We mould and assemble small household appliances. A retail customer wants a robot vacuum with a mop tank, to sell with the charging dock and mop pads that it already stocks.

1. Volume: 60,000 a year. Most of our moulds open in a straight line, and we can run only a few with side-moving cores. Assembly is by hand, with screwdrivers and small presses.
2. It must fit under furniture with 95 mm of room, measure at most 400 mm in length and width, and weigh at most 3 kg empty.
3. It cleans a path at least 300 mm wide, with 1500 Pa of suction at the fan.
4. It holds 500 ml of dirt and 170 ml of water. The user empties and fills it without tools, and never pours water into the robot itself.
5. It drives at 0.2 m/s or more, climbs a 10 degree ramp when full, and keeps both drive wheels on floors that dip by 10 mm.
6. It runs for 2 hours in its lightest mode and recharges within 4 hours.
7. Dock: 19 V, 1 A, and a 38 kHz infrared beacon. Its two contacts stand 73 mm apart and 46 mm behind the robot's nose, and work 8.6 mm above the floor. The same supply also has a 5.5 x 2.1 mm plug.
8. Mop pad: 11 mm thick, soft foam under microfibre, held by four hook patches of 34 x 23 mm. One pair is 93 mm apart; the other is 200 mm apart and lies 46.5 mm farther back.
9. It must not fall down stairs. It must sense obstacles before and at contact, stop when lifted, and have a hand switch that cuts every drive.
10. The user changes filter, brushes and battery by hand.

**Design reasoning**

**What the full robot weighs on**

1. I plan for 2.6 kg empty and 0.27 kg of dirt and water, so 2.87 x 9.81 = 28 N. A 10 degree ramp takes 28 x sin 10° = 4.9 N of push, before the drag of brushes and mop.

2. The body is two half circles of 170 mm radius, set 14 mm apart: 340 mm wide and 354 mm long. The drive axle lies 2 mm ahead of the middle, so the robot turns almost within its own outline.

**One drawer for dirt and water**

3. Dirt and water share a drawer that pulls out backward. A bin lifted from the top would let the user fill the tank in place, next to the main board. Here the shell covers the filler plugs until the drawer is out.

4. Two water chambers flank a central dust passage. Each has a mean section of about 1,610 mm² and is 53 mm deep up to the filler neck: 85 ml. A flat tank under the dust would need 170,000 / (150 x 55) = 21 mm of depth plus its walls. Its roof would stand at about 36 mm, above the air inlet's lower edge at 32 mm.

5. The dust passage holds 164 ml, and the space behind it, up to the sponge, 345 ml. Seal frames take about 30 ml, and the room beside the filter gives about 45 ml back.

6. The dust box hinges on the fan housing and opens by 95 degrees, so one movement bares both dirt and filter. The box is smoked polycarbonate, to show its contents. A 5 mm foam frame closes a 3.7 mm gap between the halves.

**Keeping the nose down**

7. Fan, tank and wheel motors lie behind the axle. Four 3 mm steel plates, about 0.32 kg, sit over the front caster. They bring the full robot's centre of mass 17.5 mm ahead of the axle, which puts 28 x 17.5 / 125 = 3.9 N on the caster. Without them it would lie about 2 mm ahead, and the caster would lift at the first start.

8. The alternative is to move the axle back by 15 mm or more. The nose would then sweep a radius of at least 190 mm instead of 175 mm when the robot turns on the spot. I accept the ballast.

**Wheels that follow the floor**

9. Each 65 mm wheel sits on a closed arm that swings about its motor, so the motor's wires barely move. Three spur stages (10:40, 12:44, 11:42) give 56:1. Two stages would need about 7.5:1 each. At module 0.8, with 11 teeth on its pinion, the last gear would then be 11 x 7.5 x 0.8 = 66 mm across, more than the wheel itself.

10. The motor gives 6 mN m at 4,500 rpm. That makes 80 rpm and, at about 72 % efficiency, 0.24 N m at the wheel. Two wheels push with 2 x 0.24 / 0.0325 = 15 N against the 4.9 N of the ramp. At the 0.65 N m peak the last stage carries 0.65 / 0.0168 = 39 N on teeth 4.5 mm wide, about 36 MPa with a form factor of 0.3, below the roughly 45 MPa at which moist nylon yields; repeated stalls in a warm gearbox are to be tested. From the robot's weight alone, the wheel's bronze bush sees 12 x 19 / 9.9 = 23 N, or 0.5 MPa.

11. A 15 N spring on a 28 mm lever presses the tyre down with 15 x 28 / 50 = 8.4 N. That stays below the empty robot's wheel load of about 10 N, so the body rests on its stops. Only 1.6 N a wheel is left for what mop pad and bristles carry: the pad's stiffness has to be measured, and a stiff pad needs weaker springs. The wheel can drop 21 mm. The switch that reports a hanging wheel is touched only after about 16 mm, so ordinary dips don't stop the robot.

**Sweeping, lifting and sucking**

12. Two side brushes of 72 mm radius stand 97 mm off centre: 2 x (97 + 72) = 338 mm. A 30:1 gear gives each about 150 rpm and 0.04 N m, or 0.04 / 0.072 = 0.6 N at the tips.

13. The roller turns at 6,000 / 7.5 = 800 rpm with 0.06 N m. A 6:1 gear and a 16:20 belt let its motor lie above the roller instead of beyond its end. Its drive end runs in a sealed ball bearing, its idle end in a bronze bush. The torque that brushes and roller need on carpet has to be measured.

14. Air passes a 48 x 20 mm inlet with a rubber flap, a sponge and a pleated filter, then a bought 1500 Pa brushless blower. Eighteen slots let it out: about 740 mm², against 531 mm² at the blower's eye.

**Knowing where the floor ends**

15. Four downward sensors watch for stairs. The front pair looks down 25 mm ahead of the caster's contact point. Stopping from 0.27 m/s in that distance takes 0.27² / 0.05 = 1.5 m/s²; the motors can give 15 / 2.87 = 5 m/s² if the tyres grip. Just after reversing, the caster leads and leaves 13 mm, which takes 2.8 m/s². The sensors' delay has to be added.

16. The bumper moves 4 mm onto two switches. Five boards behind its tinted band look for obstacles, and a dome on top sees the dock.

**Energy and wiring**

17. Four 18650 cells give 14.4 V x 2.6 Ah = 37.4 Wh. A rocker switch in the battery lead cuts every drive. The long leads to the rear lie in moulded forks under the shell. The fan is fed over wiping contacts, so the drawer has no plug. Neighbouring leads whose swap would do harm have different plugs.

**Making it at 60,000 a year**

- Housings, arms and covers: moulded ABS (nylon for the lids of the brush and roller gearboxes), mostly with 2 or 1.6 mm walls and draft along one opening direction.
- Side cores: only in the roller housing, fan housing, dust box, caster holder and brush gear.
- Gears: moulded acetal and nylon, with brass motor pinions.
- Roller core: sawn ABS tube, drilled. Moulding its 75 radial holes would need cores all round.
- Ballast: four plates blanked from 3 mm strip.
- Tyres, scraper and plugs: pressed rubber or silicone. Gaskets and flap: die-cut.
- Bought: motors, blower, battery, filter, bearing, bushes, belt, sensors, switches and plugs.

**Assembly and service**

1. Build the wheel arms, brush gearboxes and roller drive.
2. Fit arms, wheel housings, springs and brush gearboxes to the chassis.
3. Add contacts, floor sensors, ballast, roller housing and main board; lay the leads.
4. Fit side panels and bumper, then slide in the drawer.
5. Screw the top shell on from below; stick on faceplate and trim ring.
6. Close with battery, hatch and caster, roller, guard and side brushes.

Hatch and guard open on sprung latches; the side brushes pull off.

**Check against the brief**

- Volume and tooling: moulds suit 60,000 a year, but the shop has to confirm that it can run five with side cores; not costed.
- Assembly by hand: missed where parts are welded or soldered. Dust box lid and bumper cap are welded, so a welder has to be agreed, or both redrawn for screws or glue. Boards with their plugs, and wheel motors with their encoders, have to be bought ready soldered.
- Size: met; 354 x 340 mm against 400, and 85 mm high over the dome against 95.
- Mass: met on an estimate of 2.6 kg against 3; to be weighed with its wiring.
- Path: met, 338 mm against 300. The suction mouth itself is 145 mm wide.
- Suction: met by the blower's rating; at the mouth, to be tested.
- Dirt and water: met, about 520 ml of dirt, and 170 ml of water with both chambers filled right up to their necks. Dirt has 4 % to spare and water nothing, so both have to be measured on the first mouldings. How full the box gets before the filter clogs is to be tested.
- Filling away from the robot, without tools: met.
- Speed: met, 0.27 m/s against 0.2.
- Ramp: torque met, and the balance holds to atan(17.5 / 46) = 20.8 degrees. At the ramp's foot the tail, 11 mm up and 150 mm behind the axle, touches the floor from 4 degrees of tilt, and the wheels then press only with their springs. Grip there, and with a wet pad, is to be tested.
- Dips: met for 10 mm, with about 16 mm before the switch is touched.
- Run time: met on paper, 37.4 / 16 = 2.3 h in the lightest mode, to be timed. At full suction, 28 W, it is 1.3 h. Cells of 2.2 Ah would give only 14.4 x 2.2 / 16 = 1.98 h in the lightest mode, a minute short and with no reserve for ageing.
- Recharge: 2.6 / 0.9 = 2.9 h at constant current, about 3.8 h in all against 4; to be tested.
- Dock and plug: met; pads 73 mm apart, 46 mm behind the nose, 8.6 mm high.
- Mop pad: met; patches 9.8 mm high squeeze the pad by 1.2 mm.
- Stairs, obstacles, lifting: sensors fitted, behaviour to be tested. Nothing looks down behind the axle, so the robot may back up only over floor that it has just crossed. Hand switch: met.
- Changes by hand: met, though the 44 mm high filter has to be tilted to pass the seal frame's 41 mm high opening; latch forces to be tested.

Three more points stay open. No valve shuts the wicks that wet the pad, so how much they give while the robot stands is to be tested. If the floor gets wet, each chamber needs a shut-off. The mop pad bridges chassis and drawer, so it must come off before the drawer does, which the retailer has yet to accept. The side bristles also sweep through the roller's end tufts, which will wear both; shorter bristles (a 53 mm radius still sweeps 300 mm) or a roller without end tufts have to be tried.

design.py (build123d, millimetres) builds the pieces and their assembly, and ends with product, the parts list, where each made piece names the folder of its shop programs. Its other words: bodies: what moves as one, the first standing still; joins: how the copies of a body hold; joints: a tree, each at 0 in the pose drawn; stops: copies that meet at the end of a range; couples: gears, screws, belts and cables; followers: pushed along until they touch; rolls: how it runs on the floor; springs: their two ends; cables: drawn only; order: each copy with the way it comes from, and how far; show: about six seconds of the product at work; along: threaded on before the wire is fixed; bends: pressed aside as the other moves; limbs: a latch, tab or flap that bends as part of its piece; carries: the load of its use; yearly: how many are made in a year; spec: the ratings, loads, sizes and flows of such a product; drives: what moves each axis; tools: tool points with their payload. Part 1 of 4:

FILE: design.py
"""Robot vacuum with mop tank. It stands on its wheels and faces -y; +x is its left side."""
from math import acos, atan, atan2, cos, degrees, hypot, pi, radians, sin, sqrt, tan

from build123d import *


# Mouldings
WALL, THIN, GAP = 2, 1.6, 0.3
DRAFT, DEEP = 1, 0.6  # degrees: usual, and on tall walls
LARGE, SMALL = 2.9, 2.2  # thread-forming screws
PILOT, CLEAR, BOSS = {LARGE: 2.3, SMALL: 1.75}, {LARGE: 3.3, SMALL: 2.5}, {LARGE: 5.8, SMALL: 4.4}
GRIP = {2: 1.98, 3: 2.97}  # holes for pressed pins, which are knurled or shut in at both ends
SIDES = {1: "left", -1: "right"}

# Body: two half circles, whose centres lie SPLIT ahead of and behind the middle
RADIUS, SPLIT, NOSE_R, BELLY_R, CHAMFER, RAMP_Y = 170, 7, 158, 141, 6, -141
BELLY_Z, LEDGE_Z, RIM_Z, TOP_Z = 11, 18, 24, 79  # heights
FLOOR_Z, SHELF_Z, CEILING_Z = BELLY_Z + WALL, LEDGE_Z + WALL, TOP_Z - WALL
WELLS = [(157, 17.6, 9.5), (89, 11.5, 9.5), (92.5, 132, 9.5), (118, -50, 9), (52, -122, 8.5)]  # x, y, diameter
BIG_WELL, BIG_WELL_D, BIG_WELL_FLAT, WELL_TOP = (88.5, 83.7), 18.4, 81, 60
LEDGE_SLOTS = [(58, -143.5, 23), (128, -80, 60)]  # x, y, angle
SIDE_NOTCH_X, SIDE_NOTCH_Y = 147.5, -14.5
CLIFFS, CLIFF_L, CLIFF_W, CLIFF_Z, CLIFF_SCREW, CLIFF_EYE = [(27, -152, 11), (138, -56, 70)], 22, 6.5, 28, 9, 5.3
CLIFF_WEB = 3.6  # joins each sensor's screw boss to its seat
LENS_L, LENS_W, LENS_SEAT = 8.4, 4.2, 1  # two lenses in each cliff sensor
TRACKER, TRACKER_LAMP, TRACKER_D = (-104, -53), (-95, -53), 7.4
HOOK_PAD, BODY_PAD, BOX_PAD, PAD_RECESS, WELL_BEVEL = (34, 23, 1.5), (100, 61), (46.5, 14.5), 0.3, 0.6
BROW_R, PLATE_R, PLATE_GAP, TRIM_W, BUTTON_Y, BUTTON_D = 153.5, 140, 1.2, 10, -100, 16  # top
PLATE_PEGS = [(0, 0, 7), (40, 80, 4)]  # x, y, diameter of the faceplate's pilot and clocking peg
NOSE_WALL, FRONT_WALL_Z, FRONT_WALL_ANGLE, THICK_Y = 3.2, 55, 73, -18  # the top shell is as thick as the nose ahead of THICK_Y
PANEL_ANGLE, PANEL_R, PANEL_W, PANEL_H = 38, 160, 48, 30  # side panels
ROCKER_AT, JACK_AT = (-8, 15), (13, 15)
LANE_X, LANE_Y, LANE_Z, PRONG = (103, 113), (-11.6, -3.6), 69.5, 1.6  # the leads lie in forks, along the bay's front and over the wheel housings
CROSS_FORKS, SIDE_FORKS = (36, 70), [(-35, 57), (6, 67.3), (40, 57), (64, 57)]  # x; y and foot

# Bumper
BUMPER_Z, BUMPER_TOP, BUMPER_WALL, BUMPER_TRAVEL = 17.5, 74.7, 3, 4
STRIP_R, STRIP_T, STRIP_SCREW_R, STRIP_ANGLES = 154, 3, 165, (12, 35.5, 59, 84.5)
BAND_Z, BAND_ANGLE, DOME_Y, DOME_D, DOME_SEAT = 52, 68, -170.6, 9.6, 0.6
RECEIVER, RECEIVER_LEADS = (5, 4.8, 6.95), 1  # TSOP38238: width, depth, height; its leads lie behind its middle
EYE_ANGLES, EYE_R, EYE_Z, EYE_HOLE, EYE_LED, EYE_BAFFLE = (-60, -30, 0, 30, 60), 153, 58, 10, 7, 4  # obstacle boards
STOP_PEG, STOP_PEG_D, STOP_ANGLES = (106, -113), 6.4, (24, *STRIP_ANGLES[:3])  # pegs keep the bumper in; low ribs take its blows
BUMP_SPRING_X, BUMP_SPRING_Y, BUMP_SPRING_D, BUMP_SPRING_L = LEDGE_SLOTS[0][0], -134, 6, 17
BUMP_SWITCH, SWITCH_HOLE, SWITCH_T, SWITCH_REACH = (80, -132.5, 26), 4.2, 6, 9.5

# Front hatch, caster and battery
HATCH = [(41, -139), (63.5, -130), (68, -76.5)]
HATCH_Z, HATCH_LATCH_Y, HATCH_LATCH_ROOT, HATCH_LATCH_X, LATCH_W = 9, -116, 67.6, 73.4, 18
HATCH_LATCH_TOP, GUARD_LATCH_TOP = 25.5, 30.5
HATCH_TAB_X, TAB_W = 20, 10  # the hatch hooks in at its rear edge, under the battery
LIP_Z, LIP_ANGLE = 15.5, 35  # the socket's front is a ramp that starts above the bumper's lower edge
LABEL = (24.7, -108.7, -78.5)
CHARGE_PAD, CHARGE_L, CHARGE_W, CHARGE_T, CHARGE_LEG, CHARGE_LEG_W = (36.5, -131), 17, 9.5, 0.4, 9, 4
PAD_CONTACT_W, PAD_CONTACT_H, PAD_CONTACT_EAR = 6, 7, 6.4
CASTER_Y, CASTER_TRAIL, CASTER_R, CASTER_W, CASTER_TURN, SOCKET_R = -133, 6, 11, 18.6, -4, 22.5
STEM_D, STEM_L, STEM_TOP = 4, 14, 38.2
STEM_PROFILE = [(0, -STEM_L), (STEM_D / 2 - 0.3, -STEM_L), (STEM_D / 2, 0.5 - STEM_L), (STEM_D / 2, 0), (3.5, 0), (3.5, 1.1), (3.1, 1.5), (0, 1.5)]
PACK, PACK_Y, PACK_Z = (69, 37, 37), -97.2, 21  # four 18650 cells
POCKET_TOP, PACK_CONTACT, PACK_CONTACT_W = PACK_Z + PACK[2] + 0.5, (18, PACK_Y - PACK[1] / 2 - 3, 38), 14
PACK_KEY_Y, PACK_KEY_DEPTH = 8, 2.5  # a groove in the end that holds the protection board: the pack fits one way only

# Counterweight over the caster. With tank and bin full, the centre of mass lies 17.5 ahead of the axle and the caster carries 4 N
WEIGHT_R, WEIGHT_X, WEIGHT_Y, WEIGHT_FLANK, WEIGHT_SCREW = 153.5, 66, -130, 20, (48, -139.5)
WEIGHT_Z, WEIGHT_T, WEIGHT_PLATES = 43, 3, 4

# Wheels: module, driving teeth, driven teeth of each stage
TRACK, TYRE_D, TYRE_W, TYRE_BORE, TYRE_STRETCH, TREAD, AXLE_Y = 225, 65, 18, 58, 0.008, 26, -2
LUGS, LUG_L, LUG_W, LUG_H = 12, 7, 5, 1.2  # on the rim; they key the tyre round and across
WHEEL_GEARS = [(0.5, 10, 40), (0.6, 12, 44), (0.8, 11, 42)]
SHIFT, BACKLASH = 0.35, 0.08  # of the module, on each gear
WHEEL_SHAFTS = [sum(m * (a + b) / 2 for m, a, b in WHEEL_GEARS[:k]) for k in range(4)]
ARM_L, ARM_X, PIVOT_Z, ARM_DROP = WHEEL_SHAFTS[-1], 122.5, 38, 26
AXLE_Z = TYRE_D / 2
ARM_SLOPE = 90 - degrees(acos((PIVOT_Z - AXLE_Z) / ARM_L))
PIVOT_Y = AXLE_Y + ARM_L * cos(radians(ARM_SLOPE))
ARM_R, ARM_SEAM, ARM_T = (15, 20), 8.5, 13.5
ARM_SCREWS = [(62.5, 17.6), (62.5, -17.6), (31, 19.3), (-16.3, 0)]
LEVER_FRONT, LEVER_BACK, LEVER_PEG, SLEEVE_D, TRUNNION_D = 1, -7, (-3, -28), 28.6, 8
THRUST_R, THRUST_ANGLES = 16.8, (45, 135, 225, 315)  # ribs on the sleeve stop the arm inward, as the trunnion's shoulder does outward; 0.5 of end float
WHEEL_WELL = [(102, -40), (119.5, -40), (138.7, -31), (138.7, -5), (143, -5), (143, 9.5), (138.7, 9.5), (138.7, 42), (102, 42)]
CURB, CURB_T = [(101.5, -40.5), (122, -40.5), (143.6, -29), (143.6, 68.5), (101.5, 68.5)], 2.3
HOOD_TOP, HOOD_SCREWS = 57.5, [(94.5, -36), (94.5, 26), (136, 75.5)]
WHEEL_SPRING_X, WHEEL_SPRING_D, SPRING_POST_Y, HOOK_PEG_R, DROP_SWITCH = 135, 6, -14, 2.2, (120.6, 27.5, 60.6)
HOOK_PEG_TOP, HOOK_LIP, HOOK_LIP_W, HOOK_LIP_T = ARM_SEAM + 6.5, 1.3, 2.6, 1.2  # a lip at the tip of the arm's peg keeps the spring's hook on
SWITCH_TRAVEL = 4.5  # the bumper uses 4.1 of it, a hanging wheel 3.2
JOURNAL_D, BUSH, SQUARE, GEAR_Z = 7.85, (8, 11, 6), 5.4, 2.3  # output shafts
SQUARE_HOLE = SQUARE + 0.12  # wheels, side brushes and roller are driven by a square in a square socket

# Motors of the sizes 370, 500 and 385: can diameter, can length, screw pitch, screw size, nose diameter, shaft diameter
WHEEL_MOTOR, BRUSH_MOTOR, ROLLER_MOTOR = (24.4, 30.8, 17, 3, 6.4, 2), (32, 19.5, 17, 2, 6.2, 2), (27.7, 37.8, 16, 2.5, 10, 2.3)
PINION_L = 4

# Side brushes
BRUSH, BRUSH_R, BRUSH_TURN, HUB_D, HUB_Z, FINGER_R, FINGER_D, ROOT_D = (97, -93), 72, {1: 5, -1: -2}, 23.5, 6, 24.5, 5, 3
DISH_R, DISH_HOLE_R, DISH_Z = 29.5, 13.8, 16.5
BRUSH_GEARS = [(0.5, 10, 54), (0.5, 10, 56)]
BRUSH_SHAFTS = [sum(m * (a + b) / 2 for m, a, b in BRUSH_GEARS[2 - k:]) for k in range(3)]
BRUSH_CASE_Z, BRUSH_CASE_H, BRUSH_SCREWS, CORE_TOP = 26, 11, [(14, 20), (14, -20), (-19.5, 0)], 17.5
COLLAR_TOP, NECK_D, BARB_Z = 20.8, 7, 18.8  # the hub's soft collar clicks over a barb on the shaft with about 25 N
SIDE_PRESS, ROLLER_PRESS, SUNK = 3, 1, 0.3  # unbent, the bristles reach this far below the floor; they are drawn bent, and SUNK into it

# Roller, its drive and its guard
ROLLER_Y, ROLLER_Z, TUBE_D, TUBE_BORE, TUBE_L = -38, 20, 20, 13, 142
ROLLER_R = ROLLER_Z + ROLLER_PRESS  # as the tufts are trimmed; tunnel, guard and scraper clear it
TUFT_ROWS, TUFTS, TUFT_PITCH, TUFT_D, TUFT_TWIST, TUFT_LEAD = 3, 25, 5.7, 2.5, 10, 40
TUNNEL_R, TUNNEL_X, HOUSING_Z, HOUSING_SCREWS = 21.5, (-79, 72.8), 14, [(28, -66.2), (50, -9.8)]
HOUSING_WEB = 5  # joins each screw cap to the vault
INLET_X, INLET_Z = 24, (32, 52)
DRIVE_X, DRIVE_H, DRIVE_MOTOR, ROLLER_GEARS = 75.3, 12.1, (-12, 37.5), (0.5, 10, 60)
BEARING, BEARING_TOP = (8, 12, 3.5), 3.3  # MR128-2RS
BELT_TEETH, BELT_PITCH, PULLEYS, BELT_W = 50, 2, (16, 20), 4  # GT2 belt
DRIVE_SCREWS = [(-19.8, 20), (21.3, 41), (15.6, 11)]
BELT_SPAN, GEAR_SPAN, MOTOR_SPAN = (BELT_TEETH - sum(PULLEYS) / 2) * BELT_PITCH / 2, ROLLER_GEARS[0] * sum(ROLLER_GEARS[1:]) / 2, hypot(*DRIVE_MOTOR)
LAY_ANGLE = atan2(DRIVE_MOTOR[1], DRIVE_MOTOR[0]) - acos((BELT_SPAN**2 + MOTOR_SPAN**2 - GEAR_SPAN**2) / (2 * BELT_SPAN * MOTOR_SPAN))
LAYSHAFT = (BELT_SPAN * cos(LAY_ANGLE), BELT_SPAN * sin(LAY_ANGLE))
MESH_ANGLE = degrees(atan2(LAYSHAFT[1] - DRIVE_MOTOR[1], LAYSHAFT[0] - DRIVE_MOTOR[0]))
GUARD_X, GUARD_Y, GUARD_Z, MOUTH = 89.5, (-62.5, -4.5), 10, (145, 37.4)
TONGUE = (70, 2.6, 4.2, 0.8)  # the scraper's key: half length, its sides behind the mouth, height
GUARD_LATCH_X, GUARD_LATCH_Y, GUARD_TAB_X, CAP_W, CAP_X = 51.7, -70, 62, 13, (-72.6, -82.6)

# Drawer: dust box and water tank in front, filter and fan behind
DRAWER_X, DRAWER_FRONT, FLARE, LID_Z, FLANGE_X, BAY_WALL = 77, 1.9, [(77, 132), (89, 149)], 70, 80, 2.8
HINGE_Y, HINGE_R, KNUCKLE_X, HINGE_GRIP, HINGE_RUN = 56.5, 2.2, 72.3, GRIP[2], 2.15
HINGE_Z = BELLY_Z + HINGE_R
TANK = [(30, DRAWER_FRONT + WALL), (DRAWER_X - WALL, DRAWER_FRONT + WALL), (DRAWER_X - WALL, 44), (42, 44)]  # one of two chambers of 85 ml
WICKS, WICK_D = [(70, 10), (70, 32)], 5.5  # they wet the mop pad that comes with the robot: microfibre on soft foam, 11 thick, which the floor squeezes by 1
FILL, FILL_D, PLUG_TAB, PLUG_ANCHOR, PLUG_SEAT = (58, 24), 12, 13.5, 13, 1.8
VALVE, VALVE_D = (41, 12), 4  # each chamber breathes through a valve in the lid, above the water
BOX_FRAME, FAN_FRAME, FRAME_X, FRAME_Z, SEAL_W, SEAL_LEAN = (52, 55.4), (59.1, 62), 67, (23, 63.8), 5, 0.5  # frames round the dust box's open end
DRAWER_WELLS, DRAWER_WELL_D, DRAWER_WELL_TOP = [(66, 91.5), (72, 141)], 8.6, 57
CATCH_W, CATCH_Y, CATCH_LIFT = 14, 72, 6.5
HOLDER_Y, FAN_Z, FILTER, FAN_EYE, FAN_SCREWS = 106, 41.5, (110, 44, 12), 26, [(28, -18), (-28, -18), (-28, 18)]
HOLDER_GAP, HOLDER_SEAL = 2.2, 3  # a foam frame of square section fills the gap round the filter holder
HOLDER_FRONT = HOLDER_Y + WALL - HOLDER_SEAL
VENTS, VENT_W, VENT_Z = [38 + 4 * k for k in range(9)], 1.6, (38, 64)
GRIP_X, GRIP_Z, GRIP_Y = (13, 31), (42, 62), 161  # a finger hold each side of the latch: a window with a well behind it
CONTACT_Y, CONTACT_W, CONTACT_Z, CONTACT_H, CONTACT_X = 121, 14, 61, 8.9, (78.1, 79.8, 84.1)  # x of the bay contacts' face, flange and back
CONTACT_RIB = 4.6  # from the bay contacts' middle to each of their ribs; the front one stands on a rib of the floor
LATCH_Y, LATCH_Z, LATCH_X, LATCH_TRAVEL, THUMB_Z = 174, 48, 9, 3, 52

WHEEL_WIRE, BUMP_WIRE, LATCH_WIRE, LATCH_SPRING_D = 0.7, 0.4, 0.5, 5  # springs

# Boards; sockets: name, pins, x, y on the main board, and the way the mouth faces
BOARD, BOARD_Y, BOARD_Z, BOARD_T, BOARD_SCREWS, BOARD_HOLE = (156, 50), -91, 63, 1.6, [(41, -82), (41, -108)], 2.4
CLIFF_BOARD, EYE_BOARD = (-12, 12, -4.5, 13), (-16, 16, -10.5, 5)
SERIES = {"PH": (2, 1.95, 7.6, 4.8), "EH": (2.5, 2.5, 8.2, 4.2), "VH": (3.96, 1.95, 15.4, 9.4)}  # JST side-entry sockets: pitch, end beyond the last pin, depth, height
VH_MOUTH, VH_HOLE = 13.4, 1.7  # from the VH socket's pins to its mouth, and their holes
EDGE_X, EDGE_Y = BOARD[0] / 2, BOARD[1] / 2
SOCKETS = [
    *[(f"{side} {name}", pins, s * EDGE_X, y, 90 * s) for s, side in SIDES.items() for name, pins, y in (("wheel", 6, 11.5), ("drop", 2, -0.5), ("side cliff", 4, -10.5))],
    *[(f"{side} {name}", pins, s * x, -EDGE_Y, 0) for s, side in SIDES.items() for name, pins, x in (("brush", 3, 73), ("bump", 2, 64), ("front cliff", 4, 30))],
    ("battery", 5, 18, -EDGE_Y, 0), ("bumper", 10, 0, -EDGE_Y, 0), ("dock", 2, -18, -EDGE_Y, 0),
    ("roller", 2, 22, EDGE_Y, 180), ("switch", 2, 13, EDGE_Y + 0.5, 180), ("jack", 2, 2, EDGE_Y, 180), ("fan", 4, -9, EDGE_Y, 180),
    ("speaker", 2, -48, EDGE_Y, 180), ("tracker", 7, -61, EDGE_Y, 180),
]
# Neighbours that a swap of leads would harm differ in series or in pins
SERIES_OF = {name: "PH" for name, *_ in SOCKETS} | {"fan": "EH", "dock": "EH", "jack": "EH", "switch": "VH"}
PH_WAYS = sorted({pins for name, pins, *_ in SOCKETS if SERIES_OF[name] == "PH"})


# ---------------------------------------------------------------- sketches

def rect(x0, x1, y0, y1, r=0):
    with BuildSketch() as sketch:
        with Locations(((x0 + x1) / 2, (y0 + y1) / 2)):
            RectangleRounded(abs(x1 - x0), abs(y1 - y0), r) if r else Rectangle(abs(x1 - x0), abs(y1 - y0))
    return sketch.face()


def slab(length, width, x=0, y=0, r=0):
    return rect(x - length / 2, x + length / 2, y - width / 2, y + width / 2, r)


def disc(d, x=0, y=0):
    return Pos(x, y) * Face(Wire.make_circle(d / 2))


def discs(d, places):
    return [disc(d, x, y) for x, y in places]


def outline(points):
    """A closed outline; a point with a third item lies on an arc between its neighbours."""
    edges, count = [], len(points)
    for k, a in enumerate(points):
        b, c = points[(k + 1) % count], points[(k + 2) % count]
        if len(a) == 2:
            edges.append(Edge.make_line(a, b) if len(b) == 2 else Edge.make_three_point_arc(a, b[:2], c))
    face = Face(Wire(edges))
    return face if face.normal_at().Z > 0 else -face


def both(points):
    """The points and their mirror images across x = 0, in order round an outline."""
    return [*points, *[(-p[0], *p[1:]) for p in reversed(points)]]


def polar(r, angle, x=0, y=0):
    return (x + r * cos(radians(angle)), y + r * sin(radians(angle)))


def ahead(r, angle):
    """A point on the front half circle, at an angle from straight ahead."""
    return polar(r, angle - 90, 0, -SPLIT)


def sector(r0, r1, angle):
    return outline([ahead(r1, -angle), (*ahead(r1, 0), "arc"), ahead(r1, angle), ahead(r0, angle), (*ahead(r0, 0), "arc"), ahead(r0, -angle)])


def stadium(r):
    return outline([(r, -SPLIT), (r, SPLIT), (0, SPLIT + r, "arc"), (-r, SPLIT), (-r, -SPLIT), (0, -SPLIT - r, "arc")])


def plan(rear_r, front_r, step_y):
    return ((stadium(rear_r) & slab(400, 400, 0, step_y + 200)) + stadium(front_r)).face()


def filleted(corners):
    """A polygon of corners (x, y, radius)."""
    face = outline([corner[:2] for corner in corners])
    for x, y, r in corners:
        face = face.fillet_2d(r, [face.vertices().sort_by_distance((x, y, 0))[0]]) if r else face
    return face


def band(circles):
    """The outline of a band drawn tight round circles (x, y, r), listed anticlockwise."""
    normals = [degrees(atan2(b[1] - a[1], b[0] - a[0]) - acos((a[2] - b[2]) / hypot(b[0] - a[0], b[1] - a[1]))) for a, b in zip(circles, circles[1:] + circles[:1])]
    points = []
    for k, (x, y, r) in enumerate(circles):
        start, end = normals[k - 1], normals[k]
        points += [polar(r, start, x, y), (*polar(r, start + (end - start) % 360 / 2, x, y), "arc"), polar(r, end, x, y)]
    return outline(points)


def grown(face, by):
    return Face(face.outer_wire().offset_2d(by, kind=Kind.INTERSECTION))


def arch(y, z, r, foot):
    """A round-topped section across x whose legs spread by the draft."""
    top = [polar(r, DRAFT, y, z), (y, z + r, "arc"), polar(r, 180 - DRAFT, y, z)]
    half = r / cos(radians(DRAFT)) + (z - foot) * tan(radians(DRAFT))
    return outline([(y + half, foot), *top, (y - half, foot)])


def teeth(module, count, driving):
    """Involute spur teeth of 20 degrees. A driving gear has a tooth on +x, a driven one a gap on -x."""
    shift, phase, pressure = (SHIFT, 0, radians(20)) if driving else (-SHIFT, 180 + 180 / count, radians(20))
    pitch = module * count / 2
    base, root, tip = pitch * cos(pressure), pitch - module * (1.25 - shift), pitch + module * (shift + (0.8 if driving else 1))
    involute = lambda a: tan(a) - a
    half = lambda r: degrees((pi / 2 + 2 * shift * tan(pressure) - BACKLASH) / count + involute(pressure) - involute(acos(min(base / r, 1))))
    middle, points = (root + tip) / 2, []
    for k in range(count):
        at = lambda r, side: polar(r, phase + 360 * k / count + side * half(r))
        points += [at(root, -1), (*at(middle, -1), "arc"), at(tip, -1), at(tip, 1), (*at(middle, 1), "arc"), at(root, 1)]
    return outline(points)


def pulley_r(count):
    return count * BELT_PITCH / (2 * pi) - 0.254


def pulley(count):
    """GT2 grooves, 0.75 deep."""
    r, step, points = pulley_r(count), 360 / count, []
    for k in range(count):
        points += [polar(r, (k - 0.31) * step), (*polar(r - 0.75, k * step), "arc"), polar(r, (k + 0.31) * step), (*polar(r, (k + 0.5) * step), "arc")]
    return outline(points)


# ---------------------------------------------------------------- features

def lean(height, draft=DEEP):
    return height * tan(radians(draft))


def taper(face, z0, z1, draft=DRAFT):
    """An extrusion that has the sketch's size at z0 and narrows toward z1 by the draft."""
    solid = Solid.extrude(Pos(0, 0, z0) * face, (0, 0, z1 - z0))
    walls = [f for f in solid.faces() if abs(f.center().Z - (z0 + z1) / 2) < 1e-4]
    return solid.draft(walls, Plane((0, 0, z0), z_dir=(0, 0, z1 - z0)), draft) if draft else solid


def pad(faces, z0, z1, draft=DRAFT, mode=Mode.ADD):
    add([taper(f, z0, z1, draft) for f in (faces if isinstance(faces, list) else [faces])], mode=mode)


def pocket(faces, z0, z1, draft=DRAFT):
    pad(faces, z0, z1, draft, Mode.SUBTRACT)


def blend(face0, z0, face1, z1):
    return Solid.make_loft([(Pos(0, 0, z0) * face0).outer_wire(), (Pos(0, 0, z1) * face1).outer_wire()], ruled=True)


def turned(profile, x=0, y=0):
    """A profile of (r, z) revolved about the upright through x, y."""
    return Pos(x, y) * Solid.revolve(Plane.XZ * outline(profile), 360, Axis.Z)


def across(face, x0, x1):
    """A section drawn in (y, z), extruded along x."""
    return Solid.extrude(Plane.YZ.offset(x0) * face, (x1 - x0, 0, 0))


def bosses(places, screw, root, tip, floor=None):
    """Screw bosses from root to tip, with a cored pilot hole and its lead-in."""
    pad(discs(BOSS[screw], places), tip, root, -DEEP)
    pilots(places, screw, tip, root if floor is None else floor)


def pilots(places, screw, mouth, floor):
    way, r = (1 if floor > mouth else -1), PILOT[screw] / 2
    depth = min(abs(floor - mouth), 10 * PILOT[screw])
    profile = [(0, mouth), (r + 0.3, mouth), (r, mouth + way * 0.4), (r - lean(depth), mouth + way * depth), (0, mouth + way * depth)]
    add([turned(profile, x, y) for x, y in places], mode=Mode.SUBTRACT)


def well_tubes(wells, root, top):
    pad([disc(d + 2 * 1.8, x, y) for x, y, d in wells], root, top + 1, DEEP)


def well_holes(wells, top):
    """Deep screw wells, each with a seat for the boss that stands on it."""
    pocket([disc(d, x, y) for x, y, d in wells], BELLY_Z, top - WALL, DEEP)
    seat = [(0, top - 3), (CLEAR[LARGE] / 2 - 0.05, top - 3), (CLEAR[LARGE] / 2, top), (3.05, top), (3.4, top + 1), (0, top + 1)]
    add([turned(seat, x, y) for x, y, _ in wells], mode=Mode.SUBTRACT)
    for x, y, d in wells:
        mouth = LEDGE_Z if hypot(x, abs(y) - SPLIT) > BELLY_R else BELLY_Z
        pocket(disc(d + 2 * WELL_BEVEL, x, y), mouth, mouth + 1, 45)


def pad_recess(places):
    pocket([slab(HOOK_PAD[0] + 0.6, HOOK_PAD[1] + 0.6, x, y) for x, y in places], BELLY_Z, BELLY_Z + PAD_RECESS, 10)


def fork(place, lane, foot, ceiling=CEILING_Z):
    """Two prongs on a web, between which leads are laid; the top shell closes them."""
    low, high = lane
    pad(place * rect(low - PRONG, high + PRONG, -0.7, 0.7), ceiling - 0.5, foot, -0.5)
    pocket(place * rect(low, high, -2, 2), LANE_Z, CEILING_Z, -DRAFT)


def rear_tab(x, rear, foot, sill):
    """A tab at a cover's rear edge, which hooks over a sill of the chassis."""
    section = outline([(rear - 2, foot), (rear, foot), (rear + 0.1, sill), (rear + 1.5, sill), (rear + 1.45, sill + 1.4), (rear - 1.9, sill + 1.4)])
    add(across(section, -100, 100) & taper(slab(TAB_W, 400, x), foot, 20))


def round_edges(part, z, r):
    fillet(part.edges().filter_by(lambda e: abs(e.bounding_box().min.Z - z) + abs(e.bounding_box().max.Z - z) < 1e-3), r)


def belly(inset):
    """The low middle of the underside, with its chamfer and front ramp, as it lies inset into the wall."""
    less = 0.45 * inset
    flat = (stadium(BELLY_R - less) & slab(400, 400, 0, RAMP_Y + less + 200)).face()
    return taper(flat, BELLY_Z + inset, LEDGE_Z + inset, -degrees(atan(CHAMFER / (LEDGE_Z - BELLY_Z))))


def above(inset):
    return belly(inset) + taper(slab(400, 400), LEDGE_Z + inset, 100, 0)


def u_latch(root, inner, outer, foot, top, tilt):
    """A sprung U that rises at y = inner and comes down at y = outer, with a barb that lies on the floor of the chassis. Pressed shut, it bears 32 MPa at most, and takes 4 to 5 N."""
    leg, lie, barb = 1.6, FLOOR_Z + 0.05, 1.2
    section = [(root, foot), (root, foot + WALL), (inner, foot + WALL), (inner - 0.3, top), (outer + tilt, top), (outer + 0.6, lie + 4), (outer - barb, lie + 0.5), (outer - barb - 0.02, lie),
               (outer, lie), (outer + 0.1, foot), (outer + leg, foot), (outer + leg + 0.1, lie), (outer + tilt + leg, top - leg), (inner - leg - 0.3, top - leg), (inner - leg, foot)]
    return across(outline(section), -LATCH_W, LATCH_W) & taper(slab(LATCH_W, 400), foot, top + 1)


def cliff_place(x, y, angle):
    return Location((x, y, 0), angle)


def panel_place(s):
    """A side panel's frame: x along it, y up, z outward from its back."""
    angle = 90 - s * (90 - PANEL_ANGLE)
    return Location(Plane((*polar(PANEL_R, angle, 0, SPLIT), SHELF_Z), (*polar(1, angle + 90), 0), (*polar(1, angle), 0)))


def panel_plan(s):
    """The same place seen from above: x along the panel, y outward."""
    angle = 90 - s * (90 - PANEL_ANGLE)
    return Location((*polar(PANEL_R, angle, 0, SPLIT), 0), angle - 90)


def guard_outline(more=0):
    x, y0, y1 = GUARD_X + more, GUARD_Y[0] - more, GUARD_Y[1] + more
    return outline(both([(x - 5, y0), (x, y0 + 3), (x, y1)]))


def drawer_outline(more, front):
    """The drawer's sides and flare, running on past the rim."""
    (x0, y0), (x1, y1) = FLARE
    return outline(both([(x0 + more, front), (x0 + more, y0 - more / 3), (x1 + more, y1 - more / 3), (x1 + more, 200)]))


# ---------------------------------------------------------------- body

def make_chassis():
    root = BELLY_Z + 1
    brush_bosses = [(BRUSH[0] - u, BRUSH[1] + v) for u, v in BRUSH_SCREWS]
    cliff_bosses = [polar(CLIFF_SCREW, angle + 90, x, y) for x, y, angle in CLIFFS]
    switch_x, switch_y, switch_z = BUMP_SWITCH
    trough, spring_top = BUMP_SPRING_D / 2 + GAP, SHELF_Z + BUMP_SPRING_D + GAP
    slots = [cliff_place(*slot) for slot in LEDGE_SLOTS]
    with BuildPart() as part:
        # The left half of what stands on the floor
        add(turned([(0, root), (DISH_R + 0.8, root), (DISH_R + 0.7, FLOOR_Z), (DISH_HOLE_R + WALL, DISH_Z + 1.5), (DISH_HOLE_R + 1.8, 23), (0, 23)], *BRUSH))
        pad([cliff_place(*c) * slab(35, 13, r=4) for c in CLIFFS], root, SHELF_Z)
        pad([cliff_place(*c) * rect(-CLIFF_WEB / 2, CLIFF_WEB / 2, 0, CLIFF_SCREW) for c in CLIFFS], root, SHELF_Z)
        pad(guard_outline(GAP + WALL), root, HOUSING_Z)
        pad(slab(PACK[0] + 8.2, PACK[1] + 8, 0, PACK_Y, 4), root, POCKET_TOP + WALL, DEEP)
        pad(outline(both([(DRAWER_X + 0.4 + BAY_WALL, -BAY_WALL), (DRAWER_X + 0.4 + BAY_WALL, 131), (88.6, 142.9), (84, 146.2)])), root, LID_Z - 0.1, DEEP)
        add(across(outline([(ROLLER_Y + TUNNEL_R + 0.3, root), (ROLLER_Y + TUNNEL_R + 0.5, HOUSING_Z + 1), (-2, INLET_Z[0]), (-1, root)]), -30, 30) & taper(slab(2 * INLET_X + 3.6, 60), root, 40))
        pad(grown(outline(CURB), CURB_T), root, PIVOT_Z, DEEP)
        pocket(outline(CURB), root, PIVOT_Z + 1, -DEEP)
        well_tubes(WELLS, root, WELL_TOP)
        pad((disc(BIG_WELL_D + 3.6, *BIG_WELL) + rect(78, BIG_WELL[0], BIG_WELL[1] - BIG_WELL_D / 2 - 1.8, BIG_WELL[1] + BIG_WELL_D / 2 + 1.8)).face(), root, WELL_TOP + 1, DEEP)
        pad([slab(6, 1.4, x + 4, y) for x, y in HOOD_SCREWS[:2]] + [slab(1.4, 6, HOOD_SCREWS[2][0], HOOD_SCREWS[2][1] - 4)], root, PIVOT_Z - 8, DEEP)
        pad([rect(79, 133, 97, 98.4), slab(22, 1.4, 90, CONTACT_Y - CONTACT_RIB), rect(145, 164.5, 44, 45.4), rect(111, 112.4, 70, 98), rect(96, 97.4, -129.5, -118), rect(121, 128, -96.7, -95.3)], root, RIM_Z - 1.5)
        pad(discs(9, BOARD_SCREWS), root, BOARD_Z - 8, DEEP)
        pad([rect(WEIGHT_SCREW[0] - 0.7, WEIGHT_SCREW[0] + 0.7, -155.5, WEIGHT_SCREW[1] - 2)], WEIGHT_Z, root, -DEEP)
        bosses([WEIGHT_SCREW], LARGE, root, WEIGHT_Z)
        bosses([(CHARGE_PAD[0], CHARGE_PAD[1] - PAD_CONTACT_EAR)], SMALL, root, FLOOR_Z + PAD_CONTACT_H - 1, FLOOR_Z - 0.4)
        pad(slab(10, 1.2, CHARGE_PAD[0], CHARGE_PAD[1] + PAD_CONTACT_W / 2 + 0.7), root, FLOOR_Z + 2.5)
        for x in CROSS_FORKS:
            fork(Location((x, 0, 0), 90), LANE_Y, root)
        pad(rect(BUMP_SPRING_X - trough - THIN, BUMP_SPRING_X + trough + THIN, -150, BUMP_SPRING_Y + THIN), root, spring_top + THIN, DEEP)
        pocket(rect(BUMP_SPRING_X - trough, BUMP_SPRING_X + trough, -155, BUMP_SPRING_Y), root, 40, -DEEP)
        pad((slots[0] * slab(15, 3.4) & slab(2 * trough + THIN, 400, BUMP_SPRING_X)).face(), spring_top, spring_top + THIN - 0.2)
        pad([panel_plan(1) * slab(5, 6.2, u * PANEL_W / 2, 1) for u in SIDES], root, SHELF_Z + PANEL_H, DEEP)
        pocket(panel_plan(1) * slab(PANEL_W + 0.4, WALL + 0.2, 0, 1), root, 60, -0.5)
        bosses(HOOD_SCREWS, LARGE, root, PIVOT_Z, FLOOR_Z + 2)
        bosses(brush_bosses, SMALL, root, BRUSH_CASE_Z + BRUSH_CASE_H - WALL, DISH_Z + 2)
        bosses(cliff_bosses, SMALL, root, CLIFF_Z, SHELF_Z - 1)
        bosses(HOUSING_SCREWS, LARGE, root, 22, HOUSING_Z - 0.4)
        bosses(BOARD_SCREWS, SMALL, BOARD_Z - 9, BOARD_Z, BOARD_Z - 8)
        bosses([(switch_x + SWITCH_HOLE, switch_y)], SMALL, root, switch_z, LEDGE_Z + 0.5)
        pad(disc(3.6, switch_x - SWITCH_HOLE, switch_y), switch_z, root, -DEEP)
        pad(disc(2.1, switch_x - SWITCH_HOLE, switch_y), switch_z, switch_z + 3)
        add(above(1), mode=Mode.INTERSECT)
        # The pan: belly, chamfer, ledge and rim
        with BuildPart() as pan:
            pad(plan(RADIUS, NOSE_R, SPLIT), RIM_Z, LEDGE_Z)
            round_edges(pan, LEDGE_Z, 1)
            add(belly(0))
            add(above(WALL) & taper(plan(RADIUS - WALL, NOSE_R - NOSE_WALL, SPLIT + WALL), RIM_Z + 1, BELLY_Z), mode=Mode.SUBTRACT)
        # The wall behind the bumper, with a gap for each switch
        pad(list((sector(NOSE_R - NOSE_WALL, NOSE_R, FRONT_WALL_ANGLE) - rect(switch_x - 8, switch_x + 9, -160, -120)).faces()), RIM_Z, FRONT_WALL_Z, DEEP)
        # Recesses from below
        add(turned([(0, BELLY_Z), (DISH_R, BELLY_Z), (DISH_HOLE_R, DISH_Z), (DISH_HOLE_R - 0.1, 21), (7.6, 21), (7.5, 24), (0, 24)], *BRUSH), mode=Mode.SUBTRACT)
        pocket([cliff_place(*c) * slab(31, 9, r=2.5) for c in CLIFFS], BELLY_Z, LEDGE_Z)
        pocket(guard_outline(GAP), BELLY_Z, GUARD_Z + WALL + 0.1)
        add(across(outline([(ROLLER_Y + TUNNEL_R + 2.3, BELLY_Z), (ROLLER_Y + TUNNEL_R + 2.4, HOUSING_Z), (-4.6, INLET_Z[0] - 6.3), (-4.4, BELLY_Z)]), -30, 30) & taper(slab(2 * INLET_X, 60), BELLY_Z, 40), mode=Mode.SUBTRACT)
        pocket(slab(PACK[0] + 2.2, PACK[1] + 2, 0, PACK_Y, 1), BELLY_Z, POCKET_TOP, DEEP)
        pocket(disc(2 * SOCKET_R + 0.8, 0, CASTER_Y), BELLY_Z, 29.5)
        pocket(discs(5.4, BOARD_SCREWS), BELLY_Z, BOARD_Z - 10, DEEP)
        well_holes([*WELLS, (*BIG_WELL, 8)], WELL_TOP)
        pocket((disc(BIG_WELL_D, *BIG_WELL) & slab(40, 400, BIG_WELL_FLAT + 20)).face(), BELLY_Z, WELL_TOP - WALL, DEEP)
        pocket((disc(BIG_WELL_D + 2 * WELL_BEVEL, *BIG_WELL) & slab(40, 400, BIG_WELL_FLAT + 20 - WELL_BEVEL)).face(), BELLY_Z, BELLY_Z + 1, 45)
        pad_recess([BODY_PAD])
        pocket(rect(GUARD_LATCH_X - 10, GUARD_LATCH_X + 10, HATCH[2][1], GUARD_LATCH_Y), BELLY_Z, BELLY_Z + 0.6)
        # Openings
        pocket([cliff_place(*c) * slab(CLIFF_L + 0.2, CLIFF_W + 0.2, r=2.1) for c in CLIFFS], LEDGE_Z, SHELF_Z + 1, -DRAFT)
        pocket([slot * slab(15, 5) for slot in slots], BELLY_Z, SHELF_Z + 0.5)
        pocket((slots[0] * slab(15, 4.2) & slab(2 * trough + 0.8, 400, BUMP_SPRING_X)).face(), BELLY_Z, spring_top + 0.1, DEEP)
        pocket(rect(BUMP_SPRING_X - trough - 0.4, BUMP_SPRING_X + trough + 0.4, -160, -148.3), SHELF_Z, FRONT_WALL_Z + 1, -DRAFT)
        pocket(filleted([(x, y, 4 * ((x, y) == WHEEL_WELL[-1])) for x, y in WHEEL_WELL]), BELLY_Z, SHELF_Z + 1, -DEEP)
        pocket(rect(SIDE_NOTCH_X, RADIUS, SIDE_NOTCH_Y, SPLIT - 0.2), BELLY_Z, RIM_Z + 1, -DRAFT)
        pocket([slab(2, CHARGE_LEG_W + 1.4, CHARGE_PAD[0] + u * (CHARGE_L - CHARGE_T) / 2, CHARGE_PAD[1]) for u in SIDES], BELLY_Z, SHELF_Z, -DRAFT)
        pocket(rect(HATCH_LATCH_ROOT - 0.5, HATCH_LATCH_X + 0.35, HATCH_LATCH_Y - LATCH_W / 2 - 0.6, HATCH_LATCH_Y + LATCH_W / 2 + 0.6), BELLY_Z, SHELF_Z + 1, -DRAFT)
        pocket(rect(GUARD_LATCH_X - LATCH_W / 2 - 0.6, GUARD_LATCH_X + LATCH_W / 2 + 0.6, GUARD_LATCH_Y - 0.28, -61.6), BELLY_Z, SHELF_Z, -DRAFT)
        pocket(rect(GUARD_TAB_X - 5.5, GUARD_TAB_X + 5.5, -9.5, GUARD_Y[1] + 0.45), BELLY_Z, SHELF_Z, -DRAFT)
        pocket(rect(HATCH_TAB_X - 5.5, HATCH_TAB_X + 5.5, HATCH[2][1] - 3, HATCH[2][1] + 0.35), BELLY_Z, BOARD_Z, -DRAFT)
        pocket(rect(HATCH_TAB_X - 5.8, HATCH_TAB_X + 5.8, HATCH[2][1] - 3.3, HATCH[2][1] + 2.6), FLOOR_Z, BOARD_Z, -DRAFT)
        pocket(drawer_outline(0.4, 0), BELLY_Z, LID_Z + 1, -DEEP)
        pad(rect(-1, DRAWER_X + 1, -1, DRAWER_FRONT - 0.4), BELLY_Z, FLOOR_Z)  # the drawer's stop
        pocket(slab(2 * INLET_X, 10, 0, 2), INLET_Z[0] - 0.5, LID_Z + 1, -DEEP)
        add([across(disc(SLEEVE_D + 0.3, PIVOT_Y, PIVOT_Z), 97, 104), across(disc(TRUNNION_D + 0.3, PIVOT_Y, PIVOT_Z), 142, 148)], mode=Mode.SUBTRACT)
        split(bisect_by=Plane.YZ)
        mirror(about=Plane.YZ)
        # What only one side has
        pocket((rect(*TUNNEL_X, ROLLER_Y - TUNNEL_R, ROLLER_Y + TUNNEL_R) + slab(2 * GUARD_X - 0.6, 22, 0, ROLLER_Y)).face(), BELLY_Z, HOUSING_Z + 0.5)
        pad(rect(TRACKER[0] - 5.5, -GUARD_X - 1, TRACKER[1] - 8, TRACKER[1] + 8), FLOOR_Z, HOUSING_Z)
        pocket(discs(TRACKER_D + 0.1, [TRACKER, TRACKER_LAMP]), BELLY_Z, HOUSING_Z + 1, 0)
        pocket(slab(PACK_CONTACT_W + 0.2, 6, *PACK_CONTACT[:2]), PACK_CONTACT[2], BOARD_Z, -DRAFT)
        pad(disc(3.4, 0, BUTTON_Y), BOARD_Z, POCKET_TOP + 1, -DEEP)  # bears the board under the start key
        pad(rect(PACK[0] / 2 - PACK_KEY_DEPTH + 0.7, PACK[0] / 2 + 2, PACK_Y + PACK_KEY_Y - 1, PACK_Y + PACK_KEY_Y + 1), PACK_Z + 3, POCKET_TOP + 1, -DEEP)  # the battery's key
        # Two ribs bear and back the bay contacts
        add([taper(rect(DRAWER_X + 2, CONTACT_X[2] + 2.6, CONTACT_Y + u * CONTACT_RIB - 0.6, CONTACT_Y + u * CONTACT_RIB + 0.6), LID_Z - 0.1, root, -0.5) & above(1) for u in SIDES])
        pocket(rect(DRAWER_X - 2, CONTACT_X[2] + 0.1, CONTACT_Y - CONTACT_W / 2 - 0.1, CONTACT_Y + CONTACT_W / 2 + 0.1), CONTACT_Z, LID_Z + 1, -DRAFT)
    return part.part


def weight_corners():
    """A plate's frame: x forward from its rear edge."""
    apex = WEIGHT_R / cos(radians(WEIGHT_FLANK)) + SPLIT + WEIGHT_Y
    end = apex - WEIGHT_X * tan(radians(WEIGHT_FLANK))
    return [(0, WEIGHT_X, 3), (0, -WEIGHT_X, 3), (end, -WEIGHT_X, 3), (apex, 0, WEIGHT_R), (end, WEIGHT_X, 3)]


def weight_holes():
    return [(WEIGHT_Y - y, x) for x, y in both([WEIGHT_SCREW])]


def make_counterweight():
    with BuildPart() as part:
        pad(filleted(weight_corners()), 0, WEIGHT_T, 0)
        pocket(discs(CLEAR[LARGE], weight_holes()), 0, WEIGHT_T, 0)
    return part.part


def make_top_shell():
    places = both([w[:2] for w in WELLS] + [BIG_WELL])
    with BuildPart() as part:
        pad(plan(RADIUS, BROW_R + 0.6, -12), RIM_Z, TOP_Z, DEEP)
        round_edges(part, TOP_Z, 1.4)
        room = stadium(RADIUS - WALL) & slab(400, 400, 0, SPLIT + WALL + 200)
        room += slab(400, 400, 0, SPLIT - 200.4) + slab(298, 40)
        room -= [rect(s * 149, s * 150.6, -20, 12) for s in SIDES]
        pocket(room.face(), RIM_Z, CEILING_Z, DEEP)
        pocket(rect(-FLARE[1][0] - 1.5, FLARE[1][0] + 1.5, 140, 190), RIM_Z, LID_Z + WALL + 0.5, DEEP)
        pad(rect(-LATCH_X, LATCH_X, LATCH_Y + 0.05, LATCH_Y + 1.5), CEILING_Z, LID_Z + WALL + 0.5)  # seat of the latch's barb
        pad(((stadium(138) & rect(-200, 200, -200, THICK_Y)) - disc(BUTTON_D + 4, 0, BUTTON_Y)).face(), CEILING_Z, TOP_Z - NOSE_WALL)
        pocket([panel_plan(s) * rect(-21, 21, 0, 15) for s in SIDES], RIM_Z, SHELF_Z + PANEL_H - 3)
        pad([panel_plan(s) * rect(u * 12 - 0.9, u * 12 + 0.9, -1, 8) for s in SIDES for u in SIDES], CEILING_Z, SHELF_Z + PANEL_H + 0.2, DEEP)
        # Guides over the drawer's flanges, and stiffening ribs
        pad([rect(s * 77.8, s * 79.4, -2, 136) for s in SIDES], CEILING_Z, LID_Z + WALL + GAP)
        pad([slab(157, 1.4, 0, y) for y in (20, 60, 100, 134)] + [rect(-0.7, 0.7, 20, 134)], CEILING_Z, CEILING_Z - 3.5)
        pad([(disc(STOP_PEG_D, x, y) - disc(STOP_PEG_D - 3, x, y)).face() for x, y in both([STOP_PEG])], BUMPER_TOP - 1.5, CEILING_Z, -DEEP)
        pad(slab(1.4, 6, CONTACT_X[2] - 1.8, CONTACT_Y), CEILING_Z, CONTACT_Z + CONTACT_H + 0.1)  # keeps the bay contacts down
        pocket([disc(d + 0.2, x, y) for x, y, d in PLATE_PEGS], CEILING_Z, TOP_Z, -DRAFT)
        bosses(places, LARGE, CEILING_Z, WELL_TOP)
        pocket(disc(BUTTON_D + 0.4, 0, BUTTON_Y), CEILING_Z, TOP_Z)
    return part.part


def make_faceplate():
    with BuildPart() as part:
        with BuildSketch():
            Circle(PLATE_R)
            with Locations((0, BUTTON_Y)):
                Circle(BUTTON_D / 2 + 0.3, mode=Mode.SUBTRACT)
        extrude(amount=WALL)
        pad((disc(2 * (PLATE_R + PLATE_GAP - 0.15)) - disc(2 * PLATE_R - 2)).face(), 0, 1.2)  # centres the trim ring, which springs onto it at its open butt
        pad([disc(d, x, y) for x, y, d in PLATE_PEGS], 0, -1.6)
    return part.part


def make_trim_ring():
    with BuildPart() as part:
        with BuildSketch():
            Circle(PLATE_R + PLATE_GAP + TRIM_W)
            Circle(PLATE_R + PLATE_GAP, mode=Mode.SUBTRACT)
        extrude(amount=WALL)
    return part.part


def make_start_button():
    r = BUTTON_D / 2
    with BuildPart() as part:
        add(turned([(0, 6), (1.73, 6), (1.75, 0), (3, 0), (3.1, 9.6), (r - 1.6, 9.6), (r - 1.5, 5.6), (r + 1.5, 5.6), (r + 1.45, 7), (r, 7), (r - 0.1, 10.8), (r - 0.5, 11.2), (0, 11.2)]))
    return part.part


def side_panel():
    pad(rect(-PANEL_W / 2, PANEL_W / 2, 0, PANEL_H, 0.5), 0, WALL)


def make_switch_panel():
    with BuildPart() as part:
        side_panel()
        pocket([slab(19.2, 12.9, *ROCKER_AT), disc(8.2, *JACK_AT)], 0, WALL, 0)
    return part.part


def make_speaker_grille():
    with BuildPart() as part:
        side_panel()
        pad(disc(26.4, 0, PANEL_H / 2), 0, -3)
        pocket(disc(23.3, 0, PANEL_H / 2), -3, 0)
        pocket([slab(1.6, 16 - abs(x), x, PANEL_H / 2, 0.7) for x in range(-7, 8, 7)] + [slab(1.6, 15, x, PANEL_H / 2, 0.7) for x in (-3.5, 3.5)], 0, WALL)
    return part.part

def make_cliff_holder():
    """Opaque, with one chamber for the emitter and one for the receiver; the wall between them runs out to the face."""
    eyes = [u * CLIFF_EYE for u in SIDES]
    with BuildPart() as part:
        pad(slab(CLIFF_L, CLIFF_W, r=2), SHELF_Z - LEDGE_Z, 0)
        pad(slab(CLIFF_L + 1.6, CLIFF_W + 1.6, r=2.8), SHELF_Z - LEDGE_Z, CLIFF_Z - LEDGE_Z)
        pocket([slab(LENS_L + 0.15, LENS_W + 0.15, x) for x in eyes], LENS_SEAT, CLIFF_Z - LEDGE_Z, -DRAFT)
        pocket([slab(LENS_L - 1.45, LENS_W + 0.15, x) for x in eyes], LENS_SEAT, 0)
    return part.part


def make_cliff_lens():
    """A wedge that turns its beam 13 degrees toward its fellow, so that the two cross at the floor; the board bears on its legs. Its frame: x toward its fellow, y up."""
    end, nose, leg, top = LENS_L / 2, LENS_L / 2 - 0.8, LENS_L / 2 - 1.1, CLIFF_Z - LEDGE_Z - 0.03
    section = [(-nose, 0.3), (nose, 0.3), (nose, LENS_SEAT), (end, LENS_SEAT), (end, top), (leg, top), (leg, 4.3), (-leg, 2), (-leg, top), (-end, top), (-end, LENS_SEAT), (-nose, LENS_SEAT)]
    with BuildPart() as part:
        pad(outline(section), -LENS_W / 2, LENS_W / 2, DEEP)
    return part.part


# ---------------------------------------------------------------- bumper

def strip_screws():
    return both([ahead(STRIP_SCREW_R, a) for a in STRIP_ANGLES])


def make_bumper():
    inner, spring_y, switch_y = RADIUS - BUMPER_WALL, BUMP_SPRING_Y - BUMP_SPRING_L, BUMP_SWITCH[1] - SWITCH_REACH
    spoke = lambda a: Location((0, -SPLIT, 0), a)
    with BuildPart() as part:
        # Ribs that bear on the springs, the nose, the switches and the chassis rim
        pad([slab(3, 13.6, s * BUMP_SPRING_X, spring_y - 6.7) for s in SIDES], BUMPER_Z, 34, DEEP)
        pocket(stadium(STRIP_SCREW_R - 2.3), BUMPER_Z, SHELF_Z + 0.1)
        pad(rect(-1.5, 1.5, -SPLIT - inner - 1, -SPLIT - NOSE_R - BUMPER_TRAVEL - 0.05), BUMPER_Z, 34, DEEP)
        ribs = [taper(slab(3, 13, s * BUMP_SWITCH[0], switch_y - 6.4), BUMPER_Z, 36, DEEP) for s in SIDES]
        ribs += [taper(spoke(s * 77) * rect(-1, 1, -inner - 1, -154), BUMPER_Z, 36, DEEP) for s in SIDES]
        add([rib - taper(stadium(STRIP_SCREW_R - 2.3), BUMPER_Z, RIM_Z + 0.1) for rib in ribs])
        pad(sector(inner, RADIUS, 90), BUMPER_Z, BUMPER_TOP, DEEP)
        lug = outline([(-2.3, -STRIP_SCREW_R), (0, 2.3 - STRIP_SCREW_R, "arc"), (2.3, -STRIP_SCREW_R), (2.3, -inner - 1), (-2.3, -inner - 1)])
        pad([spoke(s * a) * lug for s in SIDES for a in STRIP_ANGLES], BUMPER_Z, BUMPER_Z + 9)
        stop = lambda a: sqrt(NOSE_R**2 - (BUMPER_TRAVEL * sin(radians(a))) ** 2) + BUMPER_TRAVEL * cos(radians(a)) - 0.04
        pad([spoke(s * a) * rect(-1, 1, -inner - 1, -stop(a)) for s in SIDES for a in STOP_ANGLES], BUMPER_Z, 34, DEEP)
        pilots(strip_screws(), SMALL, BUMPER_Z, BUMPER_Z + 9)
        pocket(sector(160, 175, BAND_ANGLE), BAND_Z, BUMPER_TOP + 1, -DEEP)
    return part.part


def make_bumper_strip():
    low = BUMPER_Z - STRIP_T
    with BuildPart() as part:
        pad(sector(STRIP_R, RADIUS, 90), BUMPER_Z, low)
        round_edges(part, low, 0.8)
        pocket(discs(5.4, strip_screws()), low, BUMPER_Z - 1.1)
        pocket(discs(CLEAR[SMALL], strip_screws()), low, BUMPER_Z, 0)
    return part.part


def make_infrared_band():
    less = lean(BAND_Z - BUMPER_Z)
    with BuildPart() as part:
        pad(sector(RADIUS - BUMPER_WALL + less, RADIUS - less, BAND_ANGLE - 0.03), BAND_Z, BUMPER_TOP, DEEP)
    return part.part


def eye_place(angle):
    return Location((*ahead(EYE_R, angle), EYE_Z), angle)


def make_bumper_cap():
    less = lean(BUMPER_TOP - BUMPER_Z)
    screws, pegs = ([polar(u * EYE_HOLE, a, *ahead(EYE_R, a)) for a in EYE_ANGLES] for u in SIDES)
    with BuildPart() as part:
        pad(sector(157, RADIUS - less, 90), BUMPER_TOP, BUMPER_TOP + WALL)
        chamfer(part.faces().sort_by(Axis.Z)[-1].edges().sort_by(SortBy.LENGTH)[-1], 0.8)
        pad(sector(143, 160, 70), BUMPER_TOP, BUMPER_TOP + WALL)
        pad(sector(RADIUS - BUMPER_WALL - 1.1, RADIUS - BUMPER_WALL + less - 0.1, 88), BUMPER_TOP, BUMPER_TOP - 3)
        bosses(screws, SMALL, BUMPER_TOP, EYE_Z + BOARD_T)
        pad(discs(3.6, pegs), EYE_Z + BOARD_T, BUMPER_TOP, -DEEP)
        pad(discs(2.2, pegs), EYE_Z + BOARD_T, EYE_Z - 0.5)
        # Baffles between each obstacle board's emitters and its receiver, out to the band
        baffles = [Location((*ahead(EYE_R, a), 0), a) * rect(u * EYE_BAFFLE - 0.7, u * EYE_BAFFLE + 0.7, EYE_R + BUMPER_WALL - RADIUS - 0.25, -4.4) for a in EYE_ANGLES for u in SIDES]
        pad(baffles, BUMPER_TOP, EYE_Z + BOARD_T + 0.1, DEEP)
        width = STOP_PEG_D + 0.4
        pocket([band([(x, y - 0.1, width / 2), (x, y - 0.5 - BUMPER_TRAVEL, width / 2)]) for x, y in both([STOP_PEG])], BUMPER_TOP, BUMPER_TOP + WALL, -DRAFT)
        pocket(disc(DOME_D + 0.1, 0, DOME_Y), BUMPER_TOP + WALL - DOME_SEAT, BUMPER_TOP + WALL, -DRAFT)
        pocket(slab(6, 1.2, 0, DOME_Y + RECEIVER_LEADS), BUMPER_TOP, BUMPER_TOP + WALL, -DRAFT)
    return part.part


def make_beacon_dome():
    r, height = DOME_D / 2, 8.9
    with BuildPart() as part:
        add(turned([(0, 0), (r, 0), (r - 0.1, height - 1.3), (r - 0.5, height - 0.4, "arc"), (r - 1.4, height), (0, height)]))
        pocket(slab(RECEIVER[0] + 0.4, RECEIVER[1] + 0.4, r=0.4), 0, RECEIVER[2] + 0.1, DEEP)
    return part.part


# ---------------------------------------------------------------- front hatch and caster

def make_hatch():
    flat = outline(both(HATCH))
    flat = flat.fillet_2d(13, [v for v in flat.vertices() if v.Y > HATCH[1][1] + 1])
    well = [(0, HATCH_Z), (SOCKET_R - 2, HATCH_Z), (SOCKET_R - 2.2, 17.5), (12.8, 26), (4.8, 26), (4.6, 30.2), (STEM_D / 2 + 0.1, 30.2), (STEM_D / 2 + 0.1, 39), (0, 39)]
    with BuildPart() as part:
        pad((flat + disc(2 * SOCKET_R, 0, CASTER_Y)).face(), BELLY_Z, HATCH_Z, 3)
        add(turned([(0, BELLY_Z), (SOCKET_R, BELLY_Z), (SOCKET_R - 0.2, 18.2), (13.7, 28), (6.6, 28), (6.4, 32), (4.1, 32), (4, STEM_TOP - 0.2), (0, STEM_TOP - 0.2)], 0, CASTER_Y))
        add(turned([(SOCKET_R - 0.4, HATCH_Z), (SOCKET_R - 0.8, HATCH_Z - 0.5), (SOCKET_R - 1.6, HATCH_Z - 0.5), (SOCKET_R - 2, HATCH_Z)], 0, CASTER_Y))
        add(turned(well, 0, CASTER_Y), mode=Mode.SUBTRACT)
        foot = HATCH_Z - 1
        tip = CASTER_Y - SOCKET_R
        ramp = lambda z: (tip + (LIP_Z - z) / tan(radians(LIP_ANGLE)), z)
        add(across(outline([ramp(LIP_Z + 1), ramp(foot), (ramp(LIP_Z + 1)[0], foot)]), -SOCKET_R, SOCKET_R), mode=Mode.SUBTRACT)
        # The battery rests on three ribs, two of which run to the rear tabs
        pad([rect(s * HATCH_TAB_X - 0.8, s * HATCH_TAB_X + 0.8, PACK_Y - 16, HATCH[2][1] - 1.6) for s in SIDES] + [slab(PACK[0] - 6, THIN, 0, PACK_Y)], BELLY_Z, PACK_Z - 0.1)
        for s in SIDES:
            rear_tab(s * HATCH_TAB_X, HATCH[2][1], BELLY_Z, FLOOR_Z + 0.1)
        pocket(rect(-LABEL[0], LABEL[0], *LABEL[1:], 1), HATCH_Z, HATCH_Z + 0.3)
        pocket([slab(10, LATCH_W + 1, s * 67.8, HATCH_LATCH_Y) for s in SIDES], HATCH_Z, BELLY_Z, -DRAFT)
        front = HATCH_LATCH_Y - LATCH_W / 2
        swing = across(outline([(front - 1, BELLY_Z - 3), (front + 3, HATCH_LATCH_TOP + 1), (front - 1, HATCH_LATCH_TOP + 1)]), -80, 80)  # room to swing in
        add([Location((0, HATCH_LATCH_Y, 0), 90 * s) * u_latch(-62.2, -HATCH_LATCH_ROOT, -HATCH_LATCH_X, HATCH_Z, HATCH_LATCH_TOP, 0.9) - swing for s in SIDES])
        pocket([rect(s * (HATCH_LATCH_X - 0.15), s * 80, HATCH_LATCH_Y + 2, -100) for s in SIDES], HATCH_Z, HATCH_LATCH_TOP, -DEEP)  # the barbs end at the brushes' dishes
        pocket([slab(1.2, CHARGE_LEG_W, x + u * (CHARGE_L / 2 - 0.5), y) for x, y in both([CHARGE_PAD]) for u in SIDES], HATCH_Z, BELLY_Z, 0)
    return part.part


def charge_pad_outline():
    """The contact face between its two bends."""
    x, y = CHARGE_L / 2 - 2 * CHARGE_T, CHARGE_W / 2
    return both([(x - 0.8, y), (x, y - 0.8), (x, -y + 2.2), (x - 3, -y)])


def make_charging_pad():
    x, t = CHARGE_L / 2, CHARGE_T
    bend = lambda r: [(x - 2 * t, 2 * t - r), (*polar(r, -45, x - 2 * t, 2 * t), "arc"), (x - 2 * t + r, 2 * t), (x - 2 * t + r, CHARGE_LEG)]
    with BuildPart() as part:
        add(Solid.extrude(Plane.XZ.offset(-CHARGE_LEG_W / 2) * outline(bend(2 * t) + bend(t)[::-1]), (0, -CHARGE_LEG_W, 0)))
        mirror(about=Plane.YZ)
        pad(outline(charge_pad_outline()), 0, t, 0)
    return part.part


def caster_fork():
    """The caster's holder before its axle holes are cored; z = 0 is the floor."""
    r, cheek, roof = 19.5, CASTER_W / 2 + 0.5, 2 * CASTER_R + 0.8
    with BuildPart() as part:
        add(turned([(0, 4.5), (6.8, 4.5), (13.4, 9, "arc"), (r, 14.4), (r - 0.05, 15.8), (r - 1.8, 15.8), (r - 1.9, 14.8), (12.4, 10.3, "arc"), (6.3, 6.1), (0, 6.1)]))  # it carries the socket's ramp on
        frame = taper(rect(-cheek - 2.2, cheek + 2.2, -8.2, 18), 4.5, roof + 1.8)
        add(frame & turned([(0, 5.3), (6.5, 5.3), (12.9, 9.6, "arc"), (r - 0.8, 14.7), (r - 0.9, 15.8), (12, roof + 1.8), (0, roof + 1.8)]))
        pad([rect(s * (cheek - 1), s * (cheek + 2), CASTER_TRAIL - 3.6, CASTER_TRAIL + 3.6) for s in SIDES], CASTER_R + 1.5, CASTER_R - 3.5)
        pad(disc(8), roof + 1, 30)
        pocket(rect(-cheek - 0.3, cheek + 0.3, -6.3, 15), 4, roof)
        pocket(rect(-cheek - 0.2, cheek + 0.2, 5, 22), 4, 30, DEEP)
        pocket([rect(s * (cheek + 2.4), s * 22, CASTER_TRAIL - 2.4, CASTER_TRAIL + 2.4) for s in SIDES], 4, 20, -DRAFT)
        pocket(disc(STEM_D - 0.08), 30, roof + 1, 0)
    return part.part


def caster_axle_hole():
    return across(disc(GRIP[3], CASTER_TRAIL, CASTER_R), -25, 25)


def make_caster_holder():
    with BuildPart() as part:
        add(caster_fork())
        add(caster_axle_hole(), mode=Mode.SUBTRACT)
    return part.part
